**Hand-over after the visit to the overhead-line contractor**

The customer hangs service branches on insulated low-voltage bundled mains. They need an insulation piercing branch connector that joins a branch to one core without stripping either cable. Expected volume is 300,000 a year.

**Cables**
- Main: 50 to 150 mm², 11.2 to 17.7 mm across, with up to 1.7 mm of insulation. It is never cut, so it must enter from the side.
- Branch: 6 to 50 mm², 4.75 to 11.2 mm across. Its cut end must be sealed as well.
- Any main may meet any branch.

**Fitting**
- One person works at height in gloves. They want one tightening operation, from one side.
- The fitters carry 13 and 17 mm sockets and a 200 mm wrench. Hand force must stay below 100 N.
- The right tightness must not depend on a torque wrench or on the fitter's judgement.
- Nothing may drop off when the connector is opened to take the cables.
- It must come off again with the same sockets. It need not be reusable.

**Electrical**
- 0.6/1 kV, 50 Hz, 157 A continuous, 3.3 kA for one second.
- The branch is connected without load.
- The fitted joint must withstand 6 kV for one minute under water, and pass the heat cycles of EN 50483.

**Surroundings and size**
- It hangs on the cable outdoors for life, in sun, rain and frost, and nobody retightens it.
- Mass at most 200 g.
- Fully open, it must fit within 110 mm in the direction of the tool, 65 mm across the cables and 50 mm along them. The sealed branch end may project beyond that.

**Design reasoning**

**What the cable range demands**

The hard case is not the thickest pair but the unequal one. A 17.7 mm main beside a 4.75 mm branch differs by 13 mm, yet both must be pierced by one tightening. The connector must also open past 17.7 mm, stay together while open, and keep its grip for decades without attention.

The wrench sets the ceiling: 100 N at 200 mm is 20 N m. I aim for 15 to 17 N m. On an M8 thread with a nut factor of 0.2, 17 N m gives 17 / (0.2 × 0.008) = 10.6 kN. That is the load case for everything in the clamp.

**One bolt between two cables**

Two bolts, one outside each cable, would grip unequal cables well, but need two tightenings. A jaw on a fixed hinge needs only one. With the hinge 13 mm outside the branch, though, the gaps keep a ratio of 13 to 44: a 17.7 mm main leaves 5.2 mm for the branch, and an 11.2 mm branch no longer fits.

So a single bolt stands between the cables, 16 mm from the main and 15 mm from the branch. With the upper jaw level the load divides almost equally, 5.1 and 5.5 kN, provided that this jaw is free to rock when the cables are unequal.

The branch teeth stand 1.2 mm taller than the main's in each jaw, which takes 2.4 mm off the difference. The worst pair then needs about (17.7 − 4.75 − 2.4) / 31, or 19 degrees toward the branch. Equal 11.2 mm cables need 2.4 / 31, or about 4 degrees, the other way. The bolt's slot in the upper body allows 21 and 12.

**Keeping the nut square on a rocking jaw**

A nut on a flat, tilted back would bend the bolt. The upper body's back is therefore an arc of 28 mm radius about its trunnions. A curved S355 saddle, 2 mm thick, slides on it and stays square to the bolt. Its bearing area is about 27 × 21 mm less the 24 × 8.6 mm slot, so the polyamide sees roughly 30 MPa.

The trunnions run in slots in two yokes that rise from the lower body. The yokes also arch over the branch, and their hollow walls hold the cap for its cut end. The trunnions snap in under 0.5 mm catches, and their noses stop the opening jaw after 19.2 mm of lift from near shut. The bolt then still reaches right through the nut's thread. A light stainless spring round the bolt lifts the jaw, so the fitter needs no third hand.

**Blades that are beams as well as conductors**

Four blades, two in each jaw, carry the current. Each has three teeth for each cable. The tips of the main row lie on a radius of about 5.6 mm, in the middle of the conductor range; those of the branch row lie on 3.4 mm. Thin branches rest on the middle tooth only, and the flat outer teeth of the two jaws meet before it cuts them through.

The narrowest section, under the main's gullets, is 8.5 × 3 mm. Four of them make 102 mm²: 1.5 A/mm² at 157 A. At 3.3 kA for a second the brass there warms by only about 20 K.

Bending decides the material. With the bolt load spread under the support plate, each lower blade sees about 2.6 kN × 10.5 mm = 27 N m. Its middle is 14.8 mm high and 3 mm thick, with a section modulus of 110 mm³, so the stress is about 245 MPa if the plastic helps nothing. Half-hard copper would be at its yield. Hard-rolled brass yields at about 430 MPa. It is tinned for contact with aluminium.

**Housing, rubber and water**

Metal jaws would need insulating from the blades, so both bodies are PA6-GF30 V0. The blades sit in blind slots, with 3.2 mm of plastic between the lower keels and the support plate. A tall sleeve on the lower body screens the bolt, which carries no current.

One EPDM seal serves either jaw. At least 0.8 mm of rubber covers the teeth until they pierce it. Collars plug the blade slots: 0.85 mm of rubber in a 0.6 mm gap, squeezed by 29 %. Grease fills the pockets. Ramps push a thin main back onto its teeth, and forks on the lower body keep the thinnest branch within 3.6 mm of its own. Slots through the lower body drain the jaw.

The cap has stepped lands from 10.6 down to 4 mm for the branch sizes, and hangs on a strap.

**A bolt that stays still and a nut that breaks**

M6 would stand at 10,600 / 20.1 = 527 MPa before any torsion, too near the 640 MPa yield of class 8.8. M8 stands at 290 MPa. A square neck keys the bolt to a 3 mm steel plate, and a pocket keys the plate. The head alone would press on the polyamide with over 100 MPa; the plate brings that to 37.

The nut limits the torque itself. Its 13 mm hexagon sits on a neck of 9.7 mm with an 8.5 mm bore, whose torsional modulus is 73.5 mm³. At 214 MPa shear strength it breaks at 15.7 N m. The 17 mm hexagon stays for removal.

The bolt is 91 mm long so that the nut cannot be lost. At 77 mm it would end only 4.5 mm into the nut at the jaw's stop, and a fitter who kept unscrewing could drop the nut on someone below. The nut's thread takes 17 − 4.5 = 12.5 mm more. The last 1.5 mm is upset to 8.2 mm: too wide for the thread, yet narrow enough for the nut's 8.5 mm bore.

**Making 300,000 a year**

- Bodies and spring seat are injection moulded. Both bodies draw along the bolt without slides, so the yokes' windows and channels open downward and the walls have draft.
- Blades are stamped from one thickness, and their pointed teeth coined.
- Plate and saddle are stamped, then galvanised and zinc flake coated respectively.
- The bolt is cold headed, thread rolled and hardened. An orbital riveter upsets its end once the nut is on.
- The nut is die cast in zinc. Its neck and bore are turned in one chucking, because the wall is only 0.6 mm and 0.02 mm of it is 3 % of the torque.
- Seals and cap are moulded rubber.
- The DIN 6796 conical washer is bought. It follows up part of the plastic's creep.

**Order of assembly**

Press two blades into the lower body, grease a seal and push it over them. Seat the plate and press in the bolt from below, then drop the spring and its seat over it. Fit the upper body with its own blades and seal, and press it down between the yokes until the trunnions snap in. Add saddle, washer and nut, run the nut down and upset the bolt's end above it. Button the cap's strap onto its stud.

**Check against the brief**

- Side entry of 17.7 mm: met. The rubber horns leave more than 22 mm with the jaw level and 18.4 mm at its worst rock.
- Any pairing: the rocking range covers it; the bite on each pair is to be tested.
- One tightening, one side: met. Tightening with the fitters' 13 mm socket: missed with a short one, since the bolt stands up to 17 mm above the nut. It must be a deep one, with 22 mm clear inside.
- Hand force: met, 85 N at 17 N m.
- Tightness without judgement: met by design; the breaking torque is to be tested on production castings.
- Nothing drops off: met. The jaw stops at its noses, and there the bolt's upset end stops the nut too. How hard a wrench must pull to force the zinc thread past it is to be tested.
- Removal: missed with a short socket. The 17 mm hexagon needs a deep one, since at least 18 mm of the nut remains. The bolt's end stands up to 41 mm above the washer, so a taller hexagon would not help. Do the fitters carry deep sockets, the 17 mm one with 41 mm clear inside?
- 3.3 kA for a second: met in the blades' section, which warms by about 20 K. 157 A continuous: not shown, since 1.5 A/mm² alone gives no temperature. The blades' steady heat is to be measured in the heat cycles of EN 50483, and the contacts are to be tested at both currents.
- 6 kV under water, and the sealed branch end: to be tested.
- Mass: met, about 181 g, which leaves 19 g for the change of polyamide.
- Size: met without the soft cap and its strap, 99.5 mm fully open, about 56.5 mm across and 43.6 mm along the cables.
- Life outdoors without retightening: missed, and the weakest point. The polyamide under the blades sees 10,600 / (2 × 3 × 40) = 44 MPa, or 71 if only the keels bear. Warm and damp, it holds about 30 MPa for good, so the clamp force will settle. Heat cycles must show how far. They must also prove the blades' gullets, where I estimate peaks of 350 MPa. Both bodies need a polyamide that holds the full 71 MPa warm and damp, since the 22 mm plate backs only the keels. A partly aromatic one with 50 % glass may do; its creep, its weight and the trunnions' snap must be checked. Resistance to sun, rain and frost isn't shown either: the new polyamide, the EPDM and the zinc coatings need weathering tests.

The model that follows still has the weaker polyamide, and shows the bolt's end before it is upset. It cannot be released before the polyamide has changed and the buyer has answered about the sockets.

design.py (build123d, millimetres) builds the pieces and their assembly, and ends with product, the parts list, where each made piece names the folder of its shop programs. Its other words: bodies: what moves as one, the first standing still; joins: how the copies of a body hold; joints: a tree, each at 0 in the pose drawn; after: joints that move first; stops: copies that meet at the end of a range; followers: pushed along until they touch; springs: their two ends; order: each copy with the way it comes from, and how far; show: about six seconds of the product at work; stands: false if it is held, hung or bolted down; comes_out: pulls right out; bends: pressed aside as the other moves; yearly: how many are made in a year; spec: the ratings, loads, sizes and flows of such a product; turn: leaves its place by turning; tools: tool points with their payload; fills: oil, gas, sand, potting or vacuum in a vessel, not drawn.

FILE: design.py
"""Insulation piercing branch connector: main 50 to 150 mm2, branch 6 to 50 mm2, 157 A at 1 kV.

Each piece but the blades and the end cap has X across the cables (branch at +X), Y along them and Z along the bolt.
"""
from math import asin, copysign, cos, isclose, radians, sin, sqrt, tan

from build123d import *


DRAFT = 0.5
LEAN = tan(radians(DRAFT))
EDGE_R, SOFT_R = 0.5, 0.4
THROUGH = 40

# Cable grooves, for bundled cable to HD 626
MAIN_X, BRANCH_X = -16, 15
GROOVE_R, MAIN_FLOOR, LIP_Z = 11, 13.2, 18.2
LIP_LAND = 1.5  # upright band at the lips for the gate
SEAT_Z, SEAT_X, SEAT_HALF, SEAT_R = 12.5, (-23, 21.7), 13.2, 1  # the seal's recess

# Lower body
BASE_X, BASE_HALF, JAW_Z, JAW_HALF = 13.5, 13.8, 19.5, 15.9
STUD_AT, STUD_D, STUD_L, STUD_HEAD_D, STUD_HEAD_L = (24, 4, 16.5), 4, 4.2, 6, 1  # for the strap's eye
LOWER_OUTLINE = [(-BASE_X, 0), (BASE_X, 0), (23.2, 10.4), STUD_AT[::2], (23.9, JAW_Z),
                 (MAIN_X, JAW_Z), (MAIN_X, LIP_Z), (-26.4, LIP_Z), (-26.4, LIP_Z - LIP_LAND), (-25.2, 8.8)]
LOWER_STEP = (13.7, 16.5, 10.6, 13.4)  # corner steps: x at the back, x and z of the shelf, half length
LOWER_BRANCH_FLOOR = 16.2
POCKET_DEPTH, POCKET_PLAY, RELIEF = 3.2, 0.5, (25, 23.2)
FLUTE_X, FLUTE, FLUTE_PITCH, FLUTE_TOPS = 16.8, (4, 1.9), 3, (5, 10, SEAT_Z, SEAT_Z, 10, 5)  # the middle ones drain the jaw
CORING_X, CORING, CORING_Z = 8.4, (4.8, 10), 10  # behind the support plate
SLEEVE_TOP, SLEEVE_D, SPRING_BORE, SPRING_Z, BOLT_HOLE = 39.5, 12.7, 10.4, 18, 8.5
FORK_Y, FORK_T, FORK_X = 5.2, 2, (1, 23)  # forks that lead the branch onto its teeth
FORK_THROAT, FORK_MOUTH = (5.9, 26.5), (7.3, 28.5)  # half width and height

# Yokes: they guide the upper jaw, and their channels take the cap's flange
YOKE_Z, YOKE_R, WINDOW_R, YOKE_WALL = 33.5, 13.2, 7.5, 1.2
YOKE_X, YOKE_HALF, YOKE_SHOULDER, YOKE_SLOPE = 28.3, 21.8, 41.3, 17
ROOT_Z, SKIRT_Z, SKIRT_IN = 11.3, 14.2, 0.2
ROOT_HALF = JAW_HALF - LEAN * (JAW_Z - ROOT_Z)
GUSSET = [(22.9, 12.5), (27.4, JAW_HALF), (22.9, JAW_HALF)]
TONGUE_X, TONGUE_TOP, TONGUE_T, CORNER_R = 5.6, 49.2, 2.4, 2
GUIDE_W, GUIDE_TOP = 4.4, 46.3
CATCH = 0.5  # the trunnions snap in under the tongues' bridges
GRIP_X, GRIP_R, GRIP_LEAD = 9, 0.8, 10  # ribs that squeeze the cap's flange by 0.2 to 0.5

# Upper body: its back is an arc about the trunnions, so that it rocks under the saddle
PIVOT_Z, ARCH_R, ARCH_WALL, ARCH_END = 26.5, 28, 4.2, 46
UPPER_LIP_X, UPPER_FLANK, UPPER_HALF, UPPER_DRAFT = 25.8, 13, 15.5, 1.5
UPPER_STEP = (12.4, 15.4, 11.3, 13.3)
UPPER_BRANCH_FLOOR = 14
BEAD_W, BEAD_HALF, BEAD_X = 1.6, 16.3, (-15.5, -11)  # ends 2 short to clear the yoke as the jaw rocks
RIB, RIB_AT, RIB_H, RIB_FLANK = (1, 3), -4.2, 0.3, 50  # ribs on the main's shoulder
EAR_R, EAR_ROOT, EAR_IN, TRUNNION_D, TRUNNION_HALF = 2.6, 3.3, 13.5, 4, 17.6
NOSE, NOSE_R = 5, 0.7  # on the trunnions: they stop the opening jaw while the nut still holds
WELL_X, WELL_HALF, FORK_ROOM_Z = 18, 6.7, 14
BARRIER = (14, 0.9)  # between the blades and the bolt
RAIL_W, RAIL_H, RAIL_X, RAIL_PLAY = 1.2, 1, 9, 0.3  # rails that keep the saddle square
ROCK, ROCK_BRANCH = 12, 21  # toward the main

# Blades of hard-rolled brass: they carry the current and most of the jaws' bending. Corners are (x, z, radius)
BLADE_Y, BLADE_T = 9.8, 3
BLADE_BACK, BLADE_SIDE, BLADE_END, BLADE_CHAMFER, BLADE_R = 8.4, 18, 4.5, 2.4, 0.6
KEEL_X, KEEL_Z, BARB, BARB_Z = 12.5, 6.4, 0.1, 7.6  # the barbs bite into the ends of the keel's slot
BRIDGE = [(9.7, 19.4, 2), (5.5, 21.2, 3), (-5.5, 21.2, 3), (-11, 18.4, 2.5)]
LOWER_KEEL = [(KEEL_X, KEEL_Z, BLADE_R)]
UPPER_KEEL = [(5, 3.2, 3), *LOWER_KEEL]
# Rows of three teeth: height of the middle tip, place, rise and land of the outer tips, depth of the gullets, slope
MAIN_TEETH = (19.9, 2.7, 0.7, 0.2, 3, 0)
BRANCH_TEETH = (21.1, 2.2, 0.8, 1.2, 2.4, 5)  # the lands of both jaws meet before a thin branch is cut
TOOTH_TIP, TOOTH_ANGLE, GULLET_W, GULLET_R = 0.2, 30, 0.9, 0.5
TOOTH_EDGE, BEVEL_H = 1.6, 1.5  # the pointed teeth are coined to a short edge
PILOT_AT, PILOT_D = (0, 13.5), 3  # for the die's pilots, on the neutral axis
ROCK_SHIFT = 0.5  # the upper branch teeth stand further in, to meet the lower ones when the jaw is rocked

# Seals. Pads: x, floor, radius of the hollow, half width and height of the horns; the teeth lie under their skin
PADS = [(MAIN_X, 21, 8, 5, 22.2), (BRANCH_X, 22.5, 5.4, 5.3, 24.9)]
PAD_Y, PAD_T, PAD_TOP_T, PAD_FLANK, LINER, SEAL_TOP = 10, 6, 5.4, 17, 0.8, 18
COVER, SEAL_GRIP = 1.1, 0.3  # over and on the blades
RAMP_FOOT, RAMP_RUN, RAMP_SLOPE = (-12, 22), 3.4, 42  # ramps that push a thin main back onto its teeth
RAMP_Y, RAMP_T = (-10.2, 7.9), 2  # staggered, so that those of the two jaws pass each other
GLAND_GAP, GLAND_DEPTH, GLAND_R, COLLAR_H, COLLAR_OVER = 0.6, 2, 0.8, 1.4, (0.5, 0.2)  # collars squeezed by 29 %

# Bolt, plates, spring
THREAD_D, PITCH, BOLT_L, THREAD_L, SHANK_D = 8, 1.25, 91, 51, 7.2  # M8 to ISO 261; the last 1.5 is upset once the nut is on
HEAD_D, HEAD_RIM, HEAD_H, HEAD_EDGE = 16.2, 1, 3, 0.3
SQUARE, SQUARE_L, SQUARE_R, SQUARE_HOLE = 8.5, 5, 1, 9  # square neck to DIN 603
SQUARE_SEAT, SQUARE_SEAT_R = 8.7, 1.6  # only the neck's corners bite, 0.2 across
PLATE, PLATE_T, PLATE_R = (22, 21), 3, 1
SADDLE_W, SADDLE_T, SADDLE_ARC, SADDLE_R, SADDLE_HOLE = 21, 2, 58, 1, 8.5
SADDLE_TOP = ARCH_R + SADDLE_T - 0.6  # coined flat under the washer
WASHER_D, WASHER_BORE, WASHER_T, WASHER_H = 18, 8.4, 2, 2.5  # DIN 6796, follows up the bodies' creep
SPRING_D, SPRING_WIRE, SPRING_COILS, SPRING_FREE = 10, 0.8, 14, 54
SHOE, SHOE_T, SHOE_R = (13.6, 12.8), 2, 21  # the spring's seat, which bridges the bolt's slot

# Shear nut: hexagons 17 and 13 to DIN 475, in the middle of their tolerance.
# In Zamak 3, with neck and bore turned to 0.02 either way, it breaks at 15 to 17 N m
HEX_PLAY = 0.1
NUT_H, BIG_AF, BIG_H, CONE_TOP, BARREL_D = 24, 17 - HEX_PLAY, 6, 8.7, 12.6
SMALL_AF, SMALL_H, BREAK_D, BREAK_W = 13 - HEX_PLAY, 4.5, 9.7, 1.5
HEX_BREAK, EJECTOR_D, EJECTOR_DEPTH = 0.1, 3, 0.2
NUT_BORE, NUT_BORE_DEPTH = 8.5, 7

# End cap: (radius, height) from the mouth
FLANGE_D, FLANGE_T = 22, 2.9
CAP_OUTSIDE = [(7.3, FLANGE_T), (4.2, 24), (3, 24), (2.6, 32.3)]
PIP_D, PIP_H, MOUTH_R = 1.2, 1, 1
CAP_LANDS = [(5.9, FLANGE_T), (5.3, 10), (4.6, 14.5), (4, 18), (3.3, 21), (2.7, 22.8), (2, 30.5)]  # one for each size of branch
STRAP_T, EYE_D, EYE_BORE, EYE_MOUTH = 2, 9, 4.5, 5.8  # the eye's tapered hole buttons onto the stud
STRAP_PATH = [(0, 3.5), (0, 5.5), (1.5, 8), (1.5, 25.5), (4.6, 25.5), (4.3, 1)]
STRAP_BENDS, STRAP_R = (3, 5, 1.4, 1.4, 12, 3), 1.4
CAP_AT, CAP_TURN = (2.5, -19.2, 4), -16
CAP_PLANE = Plane(CAP_AT).rotated((0, 0, CAP_TURN - 90))
CAP_AXIS = Axis(CAP_AT, CAP_PLANE.y_dir)

PIVOT_AT, CLOSE, NUT_TURN, EYE_OUT, DROOP = 21.6, 3.4, -5, 2.5, 17
PLATE_Z = POCKET_DEPTH - PLATE_T
WASHER_Z = PIVOT_AT + SADDLE_TOP
OPEN = PLATE_Z + BOLT_L - WASHER_Z - WASHER_H
LIFT = GUIDE_TOP - PIVOT_AT - NOSE * cos(radians(ROCK + ROCK_BRANCH) / 2) - NOSE_R
SHOE_Z = PIVOT_AT + ARCH_R - ARCH_WALL - SHOE_T
SPRING_L = SHOE_Z - SPRING_Z


def both_sides(*points):
    """A symmetric outline from its right half."""
    return [*points, *((-u, *rest) for u, *rest in reversed(points))]


def across(*points):
    """A prism along X with this (y, z) section."""
    with BuildPart() as prism:
        with BuildSketch(Plane.YZ):
            Polygon(*points, align=None)
        extrude(amount=THROUGH, both=True)
    return prism.part


def corner_steps(back_x, shelf_x, shelf_z, half):
    """The steps in the four corners of a body's back."""
    back_z = PIVOT_Z - ARCH_R
    with BuildPart() as steps:
        with BuildSketch(Plane.XZ) as step:
            Polygon((back_x, back_z), (THROUGH, back_z), (THROUGH, shelf_z), (shelf_x, shelf_z), align=None)
            fillet(step.vertices().sort_by_distance((shelf_x, shelf_z, 0))[0], 3 * EDGE_R)
            mirror(about=Plane.YZ)
        extrude(amount=-YOKE_HALF)
        add(across((half - 2 * LEAN * (shelf_z - back_z), back_z), (THROUGH, back_z), (THROUGH, shelf_z), (half, shelf_z)), mode=Mode.INTERSECT)
        mirror(about=Plane.XZ)
    return steps.part


def grooves(branch_floor, lining=0):
    """The two cable grooves."""
    with BuildPart() as cables:
        with BuildSketch(Plane.XZ):
            with Locations((MAIN_X, MAIN_FLOOR + GROOVE_R), (BRANCH_X, branch_floor + GROOVE_R)):
                Circle(GROOVE_R - lining)
        extrude(amount=BEAD_HALF + EDGE_R, both=True)
    return cables.part


def seal_seat(top):
    """The recess that a seal lies in."""
    with BuildPart() as seat:
        with BuildSketch(Plane.XY.offset(SEAT_Z)):
            with Locations((sum(SEAT_X) / 2, 0)):
                RectangleRounded(SEAT_X[1] - SEAT_X[0], 2 * SEAT_HALF, SEAT_R)
        extrude(amount=top - SEAT_Z, taper=-DRAFT)
    return seat.part


def rounded(corners):
    """A face from corners (x, y, radius)."""
    with BuildSketch() as shape:
        Polygon(*[corner[:2] for corner in corners], align=None)
        for x, y, radius in corners:
            if radius:
                fillet(vertices().sort_by_distance((x, y, 0))[0], radius)
    return shape.sketch


def tooth_row(x, tip_z, pitch, rise, land, depth, slope):
    """The corners of three teeth's tips, and those of the two gullets between them."""
    def placed(corners, radius):
        return [(x + u, tip_z + v - u * tan(radians(slope)), radius) for u, v in corners]

    tip, lean = TOOTH_TIP / 2, tan(radians(TOOTH_ANGLE / 2))
    inner = tip + depth * lean
    outer = inner + GULLET_W
    gullet = [(tip - depth * lean, depth), (inner, -depth), (outer, -depth), (outer + (pitch - outer) * 2 * depth / (depth + rise), depth)]
    tips = both_sides((pitch + land, rise), (pitch, rise), (tip, 0))
    return placed(tips, 0), [placed([(side * u, v) for u, v in gullet], GULLET_R) for side in (1, -1)]


def blade_blank(keel, shift=0, barb=0):
    """The corners of a blade before its gullets are cut, and those of the four gullets."""
    left, right = MAIN_X - BLADE_END, BRANCH_X + BLADE_END
    main, main_gullets = tooth_row(MAIN_X, *MAIN_TEETH)
    branch, branch_gullets = tooth_row(BRANCH_X - shift, *BRANCH_TEETH)
    barbs = [(KEEL_X + barb, BARB_Z, 0)] if barb else []
    shank = [(min(x, KEEL_X - barb), z, radius) for x, z, radius in reversed(keel)]
    back = both_sides((KEEL_X - barb, BLADE_BACK, SOFT_R), *barbs, *shank)[::-1]
    outline = [(left, BLADE_SIDE, BLADE_R), (left, BLADE_BACK + BLADE_CHAMFER, BLADE_R), (left + BLADE_CHAMFER, BLADE_BACK, BLADE_R), *back,
               (right - BLADE_CHAMFER, BLADE_BACK, BLADE_R), (right, BLADE_BACK + BLADE_CHAMFER, BLADE_R), (right, BLADE_SIDE, BLADE_R),
               *branch, *BRIDGE, *main]
    return outline, main_gullets + branch_gullets


def blade_slots(keel, shift=0, width=BLADE_T, lean=LEAN, rounding=0.6):
    """The slots for two blades, this wide at the keel. rounding: their radii against the blades', so that no corner bears."""
    floor_z = keel[0][1]
    section = both_sides((width / 2, floor_z), (width / 2 + lean * (PIVOT_Z - floor_z), PIVOT_Z))
    with BuildPart() as slots:
        with BuildSketch(Plane.XZ):
            add(rounded([(x, z, radius * rounding) for x, z, radius in blade_blank(keel, shift)[0]]))
        extrude(amount=-THROUGH)
        add(across(*[(BLADE_Y + u, z) for u, z in section]), mode=Mode.INTERSECT)
        mirror(about=Plane.XZ)
    return slots.part


def seal_slots():
    """The blind pockets in a seal, which hug the blades of either jaw and keep the grease in their gullets."""
    with BuildPart() as pockets:
        for shift in (0, ROCK_SHIFT):
            add(blade_slots(LOWER_KEEL, shift, BLADE_T - SEAL_GRIP, lean=0, rounding=1.4))
    return pockets.part


def glands(depth, longer=0, wider=0, lead_in=0):
    """The widened mouths of the blades' slots, or the seal's collars that plug them."""
    with BuildPart() as mouths:
        with BuildSketch(Plane.XY.offset(SEAT_Z)):
            with Locations([((MAIN_X + BRANCH_X) / 2, y) for y in (-BLADE_Y, BLADE_Y)]):
                RectangleRounded(BRANCH_X - MAIN_X + 2 * (BLADE_END + GLAND_GAP) + longer, BLADE_T + 2 * GLAND_GAP + wider, GLAND_R)
        extrude(amount=-depth - lead_in)
        if lead_in:
            chamfer(edges().group_by(Axis.Z)[0], lead_in)
    return mouths.part


def yoke_outline(inset, bottom):
    """A yoke seen along the cables, from this height up."""
    def leg(x, z):
        return x - copysign(inset + LEAN * (z - JAW_Z), x), z

    low = YOKE_SHOULDER - inset
    high = low + (YOKE_X + TONGUE_X - inset) * tan(radians(YOKE_SLOPE))
    with BuildSketch() as outline:
        Polygon(leg(-TONGUE_X, low), leg(-TONGUE_X, bottom), leg(YOKE_X, bottom), leg(YOKE_X, high), align=None)
        fillet(vertices().sort_by(Axis.Y)[-2], CORNER_R - inset)
        fillet(vertices().sort_by(Axis.Y)[-1], YOKE_R - inset)
    return outline.sketch


def yoke_block():
    """A yoke with its guide tongue and skirt, before it is hollowed."""
    lean, under = LEAN * (TONGUE_TOP - JAW_Z), LEAN * (JAW_Z - SKIRT_Z)
    inner = [(JAW_HALF + lean, TONGUE_TOP), (JAW_HALF - under, SKIRT_Z)]
    with BuildPart() as tongue:
        with BuildSketch(Plane.XZ):
            Polygon((-TONGUE_X, JAW_Z), (BRANCH_X, JAW_Z), (BRANCH_X + 2, YOKE_Z + YOKE_R - EDGE_R),
                    (TONGUE_X, TONGUE_TOP), (lean - TONGUE_X, TONGUE_TOP), align=None)
            fillet(vertices().group_by(Axis.Y)[-1], CORNER_R)
        extrude(amount=-THROUGH)
        add(across(*inner, (JAW_HALF + TONGUE_T, JAW_Z), (JAW_HALF + TONGUE_T - lean, TONGUE_TOP)), mode=Mode.INTERSECT)
    with BuildPart() as skirt:
        with BuildSketch(Plane.XY.offset(JAW_Z)):
            with Locations((-TONGUE_X, 0)):
                RectangleRounded(YOKE_X + TONGUE_X, YOKE_HALF - SKIRT_IN, EDGE_R, align=Align.MIN)
        extrude(amount=-JAW_Z, taper=DRAFT)
        add(across(*inner, (ROOT_HALF, ROOT_Z), (YOKE_HALF, SKIRT_Z), (YOKE_HALF, TONGUE_TOP)), mode=Mode.INTERSECT)
    with BuildPart() as block:
        with BuildSketch(Plane.XZ):
            add(yoke_outline(0, JAW_Z))
        extrude(amount=-THROUGH)
        add(across(*inner, (YOKE_HALF + under, SKIRT_Z), (YOKE_HALF - lean, TONGUE_TOP)), mode=Mode.INTERSECT)
        fillet(faces().sort_by(Axis.Y)[-1].edges().sort_by(Axis.Z)[1:], SOFT_R)
        add([tongue.part, skirt.part])
    return block.part


def yoke():
    """A hollow arch round the branch window."""
    near, far, lean = JAW_HALF + YOKE_WALL, YOKE_HALF - YOKE_WALL, LEAN * THROUGH
    low, high = JAW_Z - THROUGH, JAW_Z + THROUGH
    with BuildPart() as channel:
        with BuildSketch(Plane.XZ):
            add(yoke_outline(YOKE_WALL + SKIRT_IN, 0))
        extrude(amount=THROUGH, both=True)
        add(across((near - LEAN * (JAW_Z - LOWER_BRANCH_FLOOR), LOWER_BRANCH_FLOOR), (ROOT_HALF, ROOT_Z), (ROOT_HALF, low),
                   (far + lean, low), (far - lean, high), (near + lean, high)), mode=Mode.INTERSECT)
        for length, taper in ((THROUGH, -DRAFT), (LOWER_BRANCH_FLOOR - JAW_Z, GRIP_LEAD)):  # ribs that hold the cap
            with BuildSketch(Plane((BRANCH_X, near, JAW_Z))):
                with GridLocations(2 * GRIP_X, 0, 2, 1):
                    Circle(GRIP_R)
            extrude(amount=length, taper=taper, mode=Mode.SUBTRACT)
    with BuildPart() as frame:
        add(yoke_block())
        add(channel.part, mode=Mode.SUBTRACT)
        with BuildSketch(Plane.XY.offset(JAW_Z)):  # gusset from the outer leg to the flank
            Polygon(*GUSSET, align=None)
        extrude(amount=ROOT_Z - JAW_Z, taper=DRAFT)
        with BuildSketch(Plane.XZ):  # branch window
            with Locations((BRANCH_X, YOKE_Z)):
                Circle(WINDOW_R)
                Rectangle(THROUGH, THROUGH, align=(Align.CENTER, Align.MAX), mode=Mode.SUBTRACT)
                Polygon(*both_sides((WINDOW_R + LEAN * YOKE_Z, -YOKE_Z), (WINDOW_R, 0)), align=None)
        extrude(amount=THROUGH, both=True, mode=Mode.SUBTRACT)
        with BuildSketch():  # slot that a trunnion runs in
            Rectangle(GUIDE_W + 2 * LEAN * GUIDE_TOP, 2 * (JAW_HALF + TONGUE_T + LEAN * GUIDE_TOP))
        extrude(amount=GUIDE_TOP, taper=DRAFT, mode=Mode.SUBTRACT)
        with BuildSketch(Plane.XY.offset(GUIDE_TOP)):  # its entry behind the tongue's bridge
            Rectangle(GUIDE_W, 2 * (TRUNNION_HALF - CATCH))
        extrude(amount=TONGUE_TOP - GUIDE_TOP, mode=Mode.SUBTRACT)
    return frame.part


def lower_hollow():
    """All that is sunk into the lower jaw's face."""
    with BuildPart() as hollow:
        add(grooves(LOWER_BRANCH_FLOOR))
        add(seal_seat(PIVOT_Z))
        add(blade_slots(LOWER_KEEL))
        add(glands(GLAND_DEPTH, lead_in=GLAND_GAP))
        with BuildSketch(Plane.XZ):  # notches whose floors stop the ears
            Polygon(*both_sides((EAR_R, PIVOT_AT - CLOSE - EAR_R), (EAR_ROOT + 1, PIVOT_AT)), align=None)
        extrude(amount=JAW_HALF + EDGE_R, both=True)
    return hollow.part


def fork():
    """Two prongs between the pads, one on the sleeve and one on the lip."""
    (throat, throat_z), top = FORK_THROAT, FORK_MOUTH[1]
    flank = STUD_AT[0] - EDGE_R
    with BuildPart() as prongs:
        with BuildSketch(Plane.XZ):
            Polygon((0, SEAT_Z), (FORK_X[1], SEAT_Z), (flank, JAW_Z), (FORK_X[1], top), (FORK_X[0], top), align=None)
            with Locations((BRANCH_X, 0)):
                Polygon(*both_sides((throat - 2 * LEAN * (throat_z - SEAT_Z), SEAT_Z), FORK_THROAT, FORK_MOUTH), align=None, mode=Mode.SUBTRACT)
        extrude(amount=-THROUGH)
        section = both_sides((FORK_T / 2 + LEAN * (top - SEAT_Z), SEAT_Z), (FORK_T / 2, top))
        add(across(*[(FORK_Y + u, z) for u, z in section]), mode=Mode.INTERSECT)
    return prongs.part


def make_lower_body():
    with BuildPart() as body:
        with BuildSketch(Plane.XZ):
            Polygon(*LOWER_OUTLINE, align=None)
        extrude(amount=YOKE_HALF, both=True)
        add(across(*both_sides((BASE_HALF, 0), (ROOT_HALF, ROOT_Z), (JAW_HALF, JAW_Z))), mode=Mode.INTERSECT)
        back = edges().filter_by(lambda e: e.center().Z < LIP_Z - EDGE_R and e.center().X < STUD_AT[0] - EDGE_R / 2)
        fillet(back.filter_by(lambda e: not isclose(e.center().Z, ROOT_Z)), EDGE_R)
        add(corner_steps(*LOWER_STEP), mode=Mode.SUBTRACT)
        add(lower_hollow(), mode=Mode.SUBTRACT)
        for half in (yoke(), fork()):
            add(half)
            mirror(half, about=Plane.XZ)
        with BuildSketch(Plane.XY.offset(SLEEVE_TOP)):  # sleeve that insulates bolt and spring
            Circle(SLEEVE_D / 2)
        extrude(amount=SEAT_Z - SLEEVE_TOP, taper=-DRAFT)
        for bore, end in ((SPRING_BORE, SLEEVE_TOP), (BOLT_HOLE, 0)):
            with BuildSketch(Plane.XY.offset(SPRING_Z)):
                Circle(bore / 2)
            extrude(amount=end - SPRING_Z, taper=-DRAFT, mode=Mode.SUBTRACT)
        with BuildSketch(Plane.XY.offset(POCKET_DEPTH)):  # pocket that keys the support plate
            RectangleRounded(PLATE[0] + POCKET_PLAY, PLATE[1] + POCKET_PLAY, PLATE_R)
            SlotOverall(*RELIEF)
        extrude(amount=-POCKET_DEPTH, mode=Mode.SUBTRACT)
        with BuildSketch(Plane.XY.offset(CORING_Z)):  # cored from the back, so that no water stands beside the blades
            with GridLocations(2 * CORING_X, 0, 2, 1):
                RectangleRounded(*CORING, SEAT_R)
        extrude(amount=POCKET_DEPTH - CORING_Z, taper=-DRAFT, mode=Mode.SUBTRACT)
        with BuildSketch(Plane.XY.offset(PLATE_Z + SQUARE_L + EDGE_R)):  # seat that grips the square neck
            RectangleRounded(SQUARE_SEAT, SQUARE_SEAT, SQUARE_SEAT_R)
        extrude(amount=-SQUARE_L, mode=Mode.SUBTRACT)
        for k, top in enumerate(FLUTE_TOPS):  # cored slots
            with BuildSketch(Plane.XY.offset(top)):
                with Locations([(x, (k - (len(FLUTE_TOPS) - 1) / 2) * FLUTE_PITCH) for x in (-FLUTE_X, FLUTE_X)]):
                    RectangleRounded(*FLUTE, EDGE_R)
            extrude(amount=-top, taper=-DRAFT, mode=Mode.SUBTRACT)
        with BuildSketch(Plane(STUD_AT)):
            Polygon((-1, 0), (STUD_L + STUD_HEAD_L, 0), (STUD_L + STUD_HEAD_L, STUD_D / 2), (STUD_L + EDGE_R, STUD_HEAD_D / 2),
                    (STUD_L, STUD_HEAD_D / 2), (STUD_L, STUD_D / 2), (-1, STUD_D / 2), align=None)
        revolve(axis=Axis(STUD_AT, (1, 0, 0)))
    return body.part


def upper_hollow():
    """All that is sunk into the upper jaw's face."""
    floor_z = PIVOT_Z - ARCH_R + ARCH_WALL
    with BuildPart() as hollow:
        with BuildSketch(Plane.XY.offset(SEAT_Z)):  # well for the sleeve
            RectangleRounded(2 * WELL_X, 2 * WELL_HALF, SEAT_R)
        extrude(amount=floor_z - SEAT_Z - 1, taper=DRAFT)
        with Locations((0, 0, PIVOT_Z)):
            Cylinder(ARCH_R - ARCH_WALL, THROUGH, rotation=(90, 0, 0), mode=Mode.INTERSECT)
        with BuildSketch(Plane.XY.offset(FORK_ROOM_Z)):  # room for the forks' outer prongs
            Rectangle(FORK_X[1] + EDGE_R, 2 * WELL_HALF, align=(Align.MIN, Align.CENTER))
        extrude(amount=LIP_Z - FORK_ROOM_Z, taper=-DRAFT)
        add(grooves(UPPER_BRANCH_FLOOR))
        add(seal_seat(PIVOT_Z))
        add(blade_slots(UPPER_KEEL))
        add(glands(GLAND_DEPTH, lead_in=GLAND_GAP))
    return hollow.part


def trunnion():
    """A pin with a bevel that spreads the yokes, and a nose that points to the middle of the rocking range."""
    radius = TRUNNION_D / 2
    lean = asin((radius - NOSE_R) / NOSE)
    flank = [(NOSE_R * cos(lean), -NOSE - NOSE_R * sin(lean)), (radius * cos(lean), -radius * sin(lean))]
    with BuildPart() as pin:
        with BuildSketch(Plane.XZ * Location((0, PIVOT_Z), (ROCK - ROCK_BRANCH) / 2)):
            Circle(radius)
            Polygon(*both_sides(*flank), align=None)
            with Locations((0, -NOSE)):
                Circle(NOSE_R)
        extrude(amount=-THROUGH)
        add(across((UPPER_HALF, LIP_Z), (TRUNNION_HALF, LIP_Z), (TRUNNION_HALF, PIVOT_Z), (UPPER_HALF, PIVOT_Z + NOSE)), mode=Mode.INTERSECT)
    return pin.part


def rail():
    """A rail along the arch, beside the saddle."""
    back_z, half = PIVOT_Z - ARCH_R - RAIL_H, RAIL_W / 2
    section = both_sides((half, back_z), (half + 2 * LEAN * ARCH_WALL, back_z + ARCH_WALL))
    with BuildPart() as ridge:
        with BuildSketch(Plane.XZ):
            with Locations((0, PIVOT_Z)):
                Circle(ARCH_R + RAIL_H)
            Polygon(*both_sides((RAIL_X - RAIL_H, back_z - 1), (RAIL_X + RAIL_H, back_z + ARCH_WALL)), align=None, mode=Mode.INTERSECT)
        extrude(amount=-THROUGH)
        add(across(*[(SADDLE_W / 2 + RAIL_PLAY + half + u, z) for u, z in section]), mode=Mode.INTERSECT)
    return ridge.part


def make_upper_body():
    back_z, tip_z, end = PIVOT_Z - ARCH_R, PIVOT_Z + EAR_R, radians(ARCH_END)
    side = [(UPPER_HALF + (z - LIP_Z) * tan(radians(UPPER_DRAFT)), z) for z in (back_z - 1, tip_z + 1)]
    with BuildPart() as ear:
        with BuildSketch(Plane.XZ):
            with BuildLine():
                Polyline((-EAR_R, PIVOT_Z), (-EAR_ROOT, LIP_Z), (EAR_ROOT, LIP_Z), (EAR_R, PIVOT_Z))
                CenterArc((0, PIVOT_Z), EAR_R, 0, 180)
            make_face()
        extrude(amount=THROUGH, both=True)
        add(across(*side, (EAR_IN + 2 * LEAN * (tip_z - LIP_Z), tip_z + 1), (EAR_IN, LIP_Z)), mode=Mode.INTERSECT)
        add(trunnion())
    with BuildPart() as body:
        with BuildSketch(Plane.XZ):
            with Locations((0, PIVOT_Z)):
                Circle(ARCH_R)
                Polygon(*both_sides((ARCH_R * sin(end), -ARCH_R * cos(end)), (ARCH_R / sin(end), 0)), align=None)  # tangent shoulders
            Polygon(*both_sides((UPPER_LIP_X - ARCH_R * tan(radians(UPPER_FLANK)), LIP_Z - LIP_LAND - ARCH_R),
                                (UPPER_LIP_X, LIP_Z - LIP_LAND), (UPPER_LIP_X, LIP_Z)), align=None, mode=Mode.INTERSECT)
        extrude(amount=YOKE_HALF, both=True)
        add(across(*both_sides(*side)), mode=Mode.INTERSECT)
        fillet(body.edges().filter_by(lambda e: e.center().Z < LIP_Z - EDGE_R), EDGE_R)
        add(corner_steps(*UPPER_STEP), mode=Mode.SUBTRACT)
        with BuildSketch(Plane.XZ):  # beads at the mouths of the main groove
            with Locations((MAIN_X, MAIN_FLOOR + GROOVE_R)):
                Circle(GROOVE_R + BEAD_W)
            Polygon((BEAD_X[0] - 1, LIP_Z), (BEAD_X[0] + 1, 0), (BEAD_X[1] - 1, 0), (BEAD_X[1], LIP_Z), align=None, mode=Mode.INTERSECT)
        extrude(amount=BEAD_HALF, both=True)
        fillet(body.edges().filter_by(lambda e: isclose(abs(e.center().Y), BEAD_HALF)), EDGE_R)
        add(upper_hollow(), mode=Mode.SUBTRACT)
        for half in (ear.part, rail()):
            add(half)
            mirror(half, about=Plane.XZ)
        shoulder = Vector(-sin(end), 0, -cos(end))
        with BuildSketch(Plane(shoulder * (ARCH_R + RIB_H) + (0, 0, PIVOT_Z), x_dir=(0, 1, 0), z_dir=shoulder)):
            with Locations((0, RIB_AT)), GridLocations(FLUTE_PITCH, 0, len(FLUTE_TOPS), 1):
                Rectangle(*RIB)
        extrude(amount=-2 * RIB_H, taper=-RIB_FLANK)
        with BuildSketch(Plane.XY.offset(SEAT_Z)):  # creepage barriers
            with GridLocations(0, 2 * WELL_HALF + BARRIER[1], 1, 2):
                Rectangle(*BARRIER)
        extrude(amount=LIP_Z - SEAT_Z, taper=DRAFT)
        for z in (BLADE_BACK, back_z - 1):  # the bolt's slot, whose ends stop the rocking
            right, left = ((PIVOT_Z - z) * tan(radians(a)) + (THREAD_D / 2 + 0.1) / cos(radians(a)) for a in (ROCK, ROCK_BRANCH))
            with BuildSketch(Plane(((right - left) / 2, 0, z))):
                SlotOverall(right + left, BOLT_HOLE + 2 * LEAN * (back_z + ARCH_WALL - z))
        loft(ruled=True, mode=Mode.SUBTRACT)
    return body.part


def tooth_bevels(shift):
    """What the coining takes from both faces of the pointed teeth."""
    (main_z, _, rise, *_), (branch_z, pitch, *_) = MAIN_TEETH, BRANCH_TEETH
    side = (BLADE_T - TOOTH_EDGE) / 2
    with BuildPart() as bevels:
        for x, half, tip, height in ((MAIN_X, BLADE_END, main_z + rise, BEVEL_H + rise), (BRANCH_X - shift, pitch / 2, branch_z, BEVEL_H)):
            with BuildSketch(Plane.YZ.offset(x)):
                Polygon((tip - height, 0), (tip + height, 0), (tip + height, 2 * side), align=None)
            extrude(amount=half, both=True)
        mirror(about=Plane.XY.offset(BLADE_T / 2))
    return bevels.part


def blade(keel, shift):
    outline, gullets = blade_blank(keel, shift, BARB)
    with BuildPart() as plate:
        with BuildSketch():
            add(rounded(outline))
            add([rounded(gullet) for gullet in gullets], mode=Mode.SUBTRACT)
            with Locations(PILOT_AT):
                Circle(PILOT_D / 2, mode=Mode.SUBTRACT)
        extrude(amount=BLADE_T)
        add(tooth_bevels(shift), mode=Mode.SUBTRACT)
    return plate.part


def make_lower_blade():
    return blade(LOWER_KEEL, 0)


def make_upper_blade():
    return blade(UPPER_KEEL, ROCK_SHIFT)


def make_seal():
    crest_x, crest_z = RAMP_FOOT[0] + RAMP_RUN, RAMP_FOOT[1] + RAMP_RUN * tan(radians(RAMP_SLOPE))
    with BuildPart() as pads:
        with BuildSketch(Plane.XZ):
            for x, floor, radius, half, horn in PADS:
                with Locations((x, 0)):
                    Polygon(*both_sides((half + (horn - SEAT_Z) * tan(radians(PAD_FLANK)), SEAT_Z), (half, horn)), align=None)
                with Locations((x, floor + radius)):
                    Circle(radius, mode=Mode.SUBTRACT)
            fillet(vertices().filter_by(lambda v: v.Y > SEAL_TOP), EDGE_R)
        extrude(amount=-SEAT_HALF)
        add(across(*[(PAD_Y + u, z) for u, z in both_sides((PAD_T / 2, SEAT_Z), (PAD_TOP_T / 2, PIVOT_Z))]), mode=Mode.INTERSECT)
        fillet(edges().filter_by(lambda e: abs(e.center().Y - PAD_Y) > PAD_T / 3 and e.center().Z > MAIN_FLOOR), SOFT_R)
        add(seal_seat(PIVOT_Z), mode=Mode.INTERSECT)
        mirror(about=Plane.XZ)
    with BuildPart() as seal:
        add(seal_seat(SEAL_TOP))
        add(grooves(UPPER_BRANCH_FLOOR, LINER), mode=Mode.SUBTRACT)
        with BuildSketch(Plane.XZ.offset(BLADE_Y), Plane.XZ.offset(-BLADE_Y)):  # ridges over the blades' bridges
            crown = [(BRANCH_X, SEAL_TOP), *BRIDGE[1:-1], (MAIN_X, SEAL_TOP)]
            Polygon((MAIN_X, SEAT_Z), (BRANCH_X, SEAT_Z), *((x, z + COVER) for x, z, *_ in crown), align=None)
        extrude(amount=BLADE_T / 2 + COVER, both=True)
        with BuildSketch(*[Plane.XZ.offset(-y) for y in RAMP_Y]):  # ramps behind the main's inner horns
            Polygon(RAMP_FOOT, (RAMP_FOOT[0], SEAT_Z), (crest_x + COVER, SEAT_Z), (crest_x + LINER, crest_z), (crest_x, crest_z), align=None)
        extrude(amount=RAMP_T / 2, both=True)
        add(pads.part)
        with BuildSketch():  # opening for the sleeve, forks, drains and barriers
            with Locations((MAIN_X, 0)):
                RectangleRounded(2 * THROUGH, 2 * WELL_HALF, SEAT_R, align=(Align.MIN, Align.CENTER))
            Rectangle(BARRIER[0], 2 * (WELL_HALF + BARRIER[1]))
        extrude(amount=PIVOT_Z, mode=Mode.SUBTRACT)
        add(glands(COLLAR_H, *COLLAR_OVER))
        add(seal_slots(), mode=Mode.SUBTRACT)
    return seal.part


def make_bolt():
    with BuildPart() as bolt:
        with BuildSketch(Plane.XZ):
            with BuildLine():
                Polyline((HEAD_D / 2, -HEAD_RIM), (HEAD_D / 2, 0), (SHANK_D / 2, 0), (SHANK_D / 2, BOLT_L - THREAD_L), (THREAD_D / 2, BOLT_L - THREAD_L),
                         (THREAD_D / 2, BOLT_L - PITCH / 2), (THREAD_D / 2 - PITCH / 2, BOLT_L), (0, BOLT_L), (0, -HEAD_H))
                TangentArc((0, -HEAD_H), (HEAD_D / 2, -HEAD_RIM), tangent=(1, 0))
            make_face()
            fillet(vertices().group_by(Axis.X)[-1], HEAD_EDGE)
        revolve(axis=Axis.Z)
        with BuildSketch():  # square neck
            RectangleRounded(SQUARE, SQUARE, SQUARE_R)
        extrude(amount=SQUARE_L)
    return bolt.part


def make_support_plate():
    with BuildPart() as plate:
        with BuildSketch():
            RectangleRounded(*PLATE, PLATE_R)
            RectangleRounded(SQUARE_HOLE, SQUARE_HOLE, PLATE_R, mode=Mode.SUBTRACT)
        extrude(amount=PLATE_T)
    return plate.part


def make_saddle():
    with BuildPart() as saddle:
        with BuildSketch(Plane.YZ.rotated((0, -SADDLE_ARC / 2, 0))):
            with Locations((0, ARCH_R + SADDLE_T / 2)):
                Rectangle(SADDLE_W, SADDLE_T)
        revolve(axis=Axis.Y, revolution_arc=SADDLE_ARC)
        fillet(saddle.edges().group_by(SortBy.LENGTH)[0], SADDLE_R)
        Cylinder(SADDLE_HOLE / 2, 2 * THROUGH, mode=Mode.SUBTRACT)
        split(bisect_by=Plane.XY.offset(SADDLE_TOP), keep=Keep.BOTTOM)
    return saddle.part


def make_washer():
    with BuildPart() as washer:
        with BuildSketch(Plane.XZ):
            Polygon((WASHER_D / 2, 0), (WASHER_D / 2, WASHER_T), (WASHER_BORE / 2, WASHER_H), (WASHER_BORE / 2, WASHER_H - WASHER_T), align=None)
        revolve(axis=Axis.Z)
    return washer.part


def nut_outside():
    """The nut's two hexagons and barrel."""
    big, small = (af / sqrt(3) - HEX_BREAK for af in (BIG_AF, SMALL_AF))
    barrel, head_z, neck_z = BARREL_D / 2, NUT_H - SMALL_H, NUT_H - SMALL_H - BREAK_W
    with BuildPart() as nut:
        for af, start, end in ((BIG_AF, 0, head_z), (SMALL_AF, head_z, NUT_H)):
            with BuildSketch(Plane.XY.offset(start)):
                RegularPolygon(af / 2, 6, major_radius=False)
            extrude(amount=end - start)
        with BuildSketch(Plane.XZ) as side:
            Polygon((0, 0), (big - EDGE_R, 0), (big, EDGE_R), (big, BIG_H), (barrel, CONE_TOP), (barrel, neck_z - 1),
                    (barrel - EDGE_R, neck_z), (barrel - EDGE_R, head_z), (small - EDGE_R, head_z), (small, head_z + EDGE_R),
                    (small, NUT_H - EDGE_R), (small - EDGE_R, NUT_H), (0, NUT_H), align=None)
            fillet(side.vertices().filter_by(lambda v: isclose(v.X, barrel)), CORNER_R)
        revolve(axis=Axis.Z, mode=Mode.INTERSECT)
        with Locations((0, -BIG_AF / 2, CONE_TOP / 2), (0, -SMALL_AF / 2, head_z + SMALL_H / 2)):  # ejector pads
            Cylinder(EJECTOR_D / 2, 2 * EJECTOR_DEPTH, rotation=(90, 0, 0), mode=Mode.SUBTRACT)
    return nut.part


def make_shear_nut():
    with BuildPart() as nut:
        add(nut_outside())
        with BuildSketch(Plane.XY.offset(NUT_H - SMALL_H)):
            Circle(BIG_AF / 2)
            Circle(BREAK_D / 2, mode=Mode.SUBTRACT)
        extrude(amount=-BREAK_W, mode=Mode.SUBTRACT)
        with Locations((0, 0, NUT_H)):
            CounterBoreHole(THREAD_D / 2, NUT_BORE / 2, NUT_BORE_DEPTH)
        with Locations(Rot(180, 0, 0)):
            CounterSinkHole(THREAD_D / 2, NUT_BORE / 2, counter_sink_angle=90)
    return nut.part


def cap_bore():
    """Parallel lands that grip the cut end of the branch, each with a lead-in."""
    wall = [(CAP_LANDS[0][0], 0), CAP_LANDS[0]]
    for (wide, start), (radius, end) in zip(CAP_LANDS, CAP_LANDS[1:]):
        wall += [(radius, start + wide - radius), (radius, end)]
    with BuildPart() as bore:
        with BuildSketch(CAP_PLANE):
            Polygon((0, 0), *wall, (0, CAP_LANDS[-1][1]), align=None)
        revolve(axis=CAP_AXIS)
    return bore.part


def make_end_cap():
    """Eye, strap and cap, with the eye at the origin."""
    rim, tip = FLANGE_D / 2, CAP_OUTSIDE[-1][1]
    ends = [CAP_PLANE.from_local_coords((-r, FLANGE_T / 2, -CAP_AT[2])) for r in (rim + STRAP_T, rim - STRAP_T)]
    with BuildPart() as cap:
        with BuildSketch(CAP_PLANE) as wall:
            Polygon((0, 0), (rim, 0), (rim, FLANGE_T), *CAP_OUTSIDE, (PIP_D / 2, tip), (PIP_D / 2, tip + PIP_H), (0, tip + PIP_H), align=None)
            fillet(wall.vertices().sort_by_distance((*CAP_OUTSIDE[-1], 0))[0], 3 * EDGE_R)
            fillet(wall.vertices().filter_by(lambda v: v.X > CAP_OUTSIDE[2][0] + EDGE_R), SOFT_R)
        revolve(axis=CAP_AXIS)
        add(cap_bore(), mode=Mode.SUBTRACT)
        fillet(cap.edges().filter_by(GeomType.CIRCLE).sort_by_distance(CAP_AT)[0], MOUTH_R)
        with BuildLine() as path:
            FilletPolyline(*STRAP_PATH, *ends, radius=STRAP_BENDS)
        with BuildSketch(Plane.XZ.offset(-STRAP_PATH[0][1])):
            Rectangle(STRAP_T, STRAP_T)
        sweep(path=path.line)
        with BuildSketch(Plane(CAP_AT, x_dir=(0, 0, -1), z_dir=CAP_PLANE.y_dir).offset(FLANGE_T / 2)) as root:  # blends at the strap's root
            Circle(rim - SOFT_R / 2)
            with Locations((CAP_AT[2], 0)):
                Rectangle(STRAP_T, rim + STRAP_R, align=(Align.CENTER, Align.MIN))
            fillet(root.vertices().filter_by(lambda v: 1 < v.Y < rim), STRAP_R)
            Circle(CAP_OUTSIDE[0][0], mode=Mode.SUBTRACT)
        extrude(amount=STRAP_T / 2, both=True)
        with BuildSketch(Plane.YZ):
            Circle(EYE_D / 2)
        extrude(amount=STRAP_T / 2, both=True)
        Cone(EYE_MOUTH / 2, EYE_BORE / 2, STRAP_T, rotation=(0, 90, 0), mode=Mode.SUBTRACT)
    return cap.part


def make_spring():
    with BuildPart() as spring:
        with BuildSketch():  # the coil's envelope
            Circle(SPRING_D / 2)
            Circle(SPRING_D / 2 - SPRING_WIRE, mode=Mode.SUBTRACT)
        extrude(amount=SPRING_L)
    return spring.part


def make_spring_seat():
    with BuildPart() as shoe:
        with BuildSketch():
            RectangleRounded(*SHOE, SEAT_R)
            Circle(BOLT_HOLE / 2, mode=Mode.SUBTRACT)
        extrude(amount=2 * SHOE_T, taper=2 * DRAFT)
        with Locations((0, 0, SHOE_T - SHOE_R)):  # crowned a little more than the well's roof
            Cylinder(SHOE_R, THROUGH, rotation=(90, 0, 0), mode=Mode.INTERSECT)
    return shoe.part


if __name__ == "__main__":
    lower = Location((0, 0, YOKE_HALF), (-90, 0, 0))
    upper = lower * Pos(0, 0, PIVOT_AT) * Rot(0, -ROCK, 0) * Rot(180, 0, 0) * Pos(0, 0, -PIVOT_Z)
    slots = [Location((0, y + BLADE_T / 2, 0), (90, 0, 0)) for y in (-BLADE_Y, BLADE_Y)]
    seal = make_seal()
    assembly = Compound(children=[
        lower * make_lower_body(),  # Lower body-1
        upper * make_upper_body(),  # Upper body-1
        *[lower * slot * make_lower_blade() for slot in slots],  # Lower blade
        *[upper * slot * make_upper_blade() for slot in slots],  # Upper blade
        *[jaw * seal for jaw in (lower, upper)],  # Seal
        lower * Pos(0, 0, PLATE_Z) * make_support_plate(),  # Support plate-1
        lower * Pos(0, 0, PLATE_Z) * make_bolt(),  # Bolt-1
        lower * Pos(0, 0, SPRING_Z) * make_spring(),  # Spring-1
        lower * Pos(0, 0, SHOE_Z) * make_spring_seat(),  # Spring seat-1
        lower * Pos(0, 0, PIVOT_AT) * make_saddle(),  # Saddle-1
        lower * Pos(0, 0, WASHER_Z) * make_washer(),  # Washer-1
        lower * Location((0, 0, WASHER_Z + WASHER_H), (0, 0, NUT_TURN)) * make_shear_nut(),  # Shear nut-1
        lower * Pos(STUD_AT) * Location((EYE_OUT, 0, 0), (0, 0, DROOP)) * Rot(90, 0, 0) * make_end_cap(),  # End cap-1
    ])

PIVOT, UP, DOWN = [0, PIVOT_AT, YOKE_HALF], [0, 1, 0], [0, -1, 0]
JAW_FACE = [sin(radians(ROCK)), -cos(radians(ROCK)), 0]
product = {
    "name": "Insulation piercing branch connector",
    "yearly": 300000,
    "pieces": {
        "Lower body": {"folder": "lower_body", "material": "PA6-GF30 V0", "finish": "black plastic"},
        "Upper body": {"folder": "upper_body", "material": "PA6-GF30 V0", "finish": "black plastic"},
        "Lower blade": {"folder": "lower_blade", "material": "brass C260", "finish": "tin"},
        "Upper blade": {"folder": "upper_blade", "material": "brass C260", "finish": "tin"},
        "Seal": {"folder": "seal", "material": "rubber EPDM", "finish": "black rubber"},
        "Support plate": {"folder": "support_plate", "material": "structural steel S355", "finish": "zinc steel"},
        "Bolt": {"folder": "bolt", "material": "bolt steel 23MnB4", "finish": "zinc steel",
                 "threads": [{"male": True, "d": THREAD_D, "pitch": PITCH, "from": [0, 0, BOLT_L - THREAD_L], "to": [0, 0, BOLT_L]}]},
        "Spring": {"folder": "spring", "material": "stainless steel 304", "finish": "stainless steel"},
        "Spring seat": {"folder": "spring_seat", "material": "PA6-GF30 V0", "finish": "black plastic"},
        "Saddle": {"folder": "saddle", "material": "structural steel S355", "finish": "zinc steel"},
        "Washer": {"bought": "conical spring washer DIN 6796 8, zinc flake", "material": "spring steel", "finish": "zinc steel", "grams": 3},
        "Shear nut": {"folder": "shear_nut", "material": "zinc", "finish": "zinc",
                      "threads": [{"male": False, "d": THREAD_D, "pitch": PITCH, "from": [0, 0, 0], "to": [0, 0, NUT_H - NUT_BORE_DEPTH]}]},
        "End cap": {"folder": "end_cap", "material": "rubber EPDM", "finish": "black rubber"},
    },
    "bodies": {
        "lower jaw": ["Lower body-1"],
        "nut": ["Shear nut-1"],
        "saddle": ["Saddle-1", "Washer-1", "Spring seat-1"],  # they slide along the bolt with the arch between them
        "upper jaw": ["Upper body-1", "Upper blade-1", "Upper blade-2", "Seal-2"],
    },
    "joins": [
        *[[f"{jaw} blade-{n}", f"{jaw} body-1", "press"] for jaw in ("Lower", "Upper") for n in (1, 2)],
        *[[f"Seal-{k}", f"{jaw} blade-{n}", "press"] for k, jaw in ((1, "Lower"), (2, "Upper")) for n in (1, 2)],
        ["Bolt-1", "Lower body-1", "press"],
        ["End cap-1", "Lower body-1", "snap"],
        ["Upper body-1", "Lower body-1", "snap"],
    ],
    "joints": [
        # The nut comes out only until the bolt's end is upset
        {"name": "nut", "type": "screw", "on": "lower jaw", "moves": "nut", "at": PIVOT, "axis": UP, "pitch": PITCH,
         "range": [-360 * CLOSE / PITCH, 360 * OPEN / PITCH], "after": {"jaw.turn": -ROCK / 2}, "comes_out": True},
        {"name": "saddle", "type": "slide", "on": "lower jaw", "moves": "saddle", "at": PIVOT, "axis": UP, "range": [-CLOSE, LIFT], "comes_out": True},
        # The cables set the rock; without them the pads hinder it until the nut is backed off
        {"name": "jaw", "type": "turn-slide", "on": "lower jaw", "moves": "upper jaw", "at": PIVOT, "axis": UP, "about": [0, 0, 1],
         "range": {"slide": [-CLOSE, LIFT], "turn": [-ROCK - ROCK_BRANCH, 0]}, "after": {"nut": 1440}},
    ],
    "stops": [
        {"joint": "jaw.turn", "at": 0, "between": ["Upper body-1", "Bolt-1"]},
        {"joint": "jaw.turn", "at": -ROCK - ROCK_BRANCH, "between": ["Upper body-1", "Bolt-1"]},
        # The ears stop an empty jaw finger-tight; in use the cables stop it sooner and take the full torque
        {"joint": "jaw.slide", "at": -CLOSE, "between": ["Upper body-1", "Lower body-1"]},
        {"joint": "jaw.slide", "at": LIFT, "between": ["Upper body-1", "Lower body-1"]},
    ],
    "followers": [
        {"joint": "saddle", "between": ["Washer-1", "Shear nut-1"], "toward": 1},
        {"joint": "jaw.slide", "between": ["Upper body-1", "Saddle-1"], "toward": 1},
    ],
    "bends": [["End cap-1", "Upper body-1"], ["Seal-1", "Seal-2"]],  # the strap gives way, and the pads' horns squash each other
    "springs": [{"copy": "Spring-1", "from": ["lower jaw", [0, SPRING_Z, YOKE_HALF]], "to": ["saddle", [0, SHOE_Z, YOKE_HALF]]}],
    "fills": [{"in": f"Seal-{k}", "of": "contact grease", "litres": 0.0001} for k in (1, 2)],
    "order": [
        {"put": ["Lower body-1"]},
        {"put": ["Lower blade-1", "Lower blade-2"], "from": UP, "travel": 50},
        {"put": ["Seal-1"], "from": UP, "travel": 45},
        {"put": ["Support plate-1"], "from": DOWN, "travel": 15},
        {"put": ["Bolt-1"], "from": DOWN, "travel": 100},
        {"put": ["Spring-1"], "from": UP, "travel": 80},
        {"put": ["Spring seat-1"], "from": UP, "travel": 55},
        {"group": "jaw", "steps": [
            {"put": ["Upper body-1"]},
            {"put": ["Upper blade-1", "Upper blade-2"], "from": JAW_FACE, "travel": 30},
            {"put": ["Seal-2"], "from": JAW_FACE, "travel": 25},
        ]},
        {"put": ["@jaw"], "from": UP, "travel": 80},
        {"put": ["Saddle-1"], "from": UP, "travel": 50},
        {"put": ["Washer-1"], "from": UP, "travel": 45},
        {"put": ["Shear nut-1"], "from": UP, "travel": 45},
        {"put": ["End cap-1"], "from": [1, 0, 0], "travel": 20},
    ],
    "show": [
        {"move": {"nut": 3960}, "seconds": 2.5},
        {"move": {"jaw.turn": -20}, "seconds": 1},
        {"move": {"nut": 720}, "seconds": 2.5},
    ],
    "stands": False,
    "spec": {
        "volts": 1000, "amps": 157, "hz": 50, "ka": 3.3, "watts_lost": 2, "grams": 181,
        # Each cable lies between both seals and all four blades
        "mates": [["Seal-1", "main cable 50 to 150 mm2"], ["Seal-1", "branch cable 6 to 50 mm2"],
                  ["Shear nut-1", "hexagon 13"], ["Shear nut-1", "hexagon 17"], ["Bolt-1", "M8"]],
        "swap": {"pull": [1, 0, 0], "grip": "Lower body-1", "release": "nut", "live": False, "tools": True},
        "loads": [{"joint": "nut", "newton_metres": 17}],
    },
}
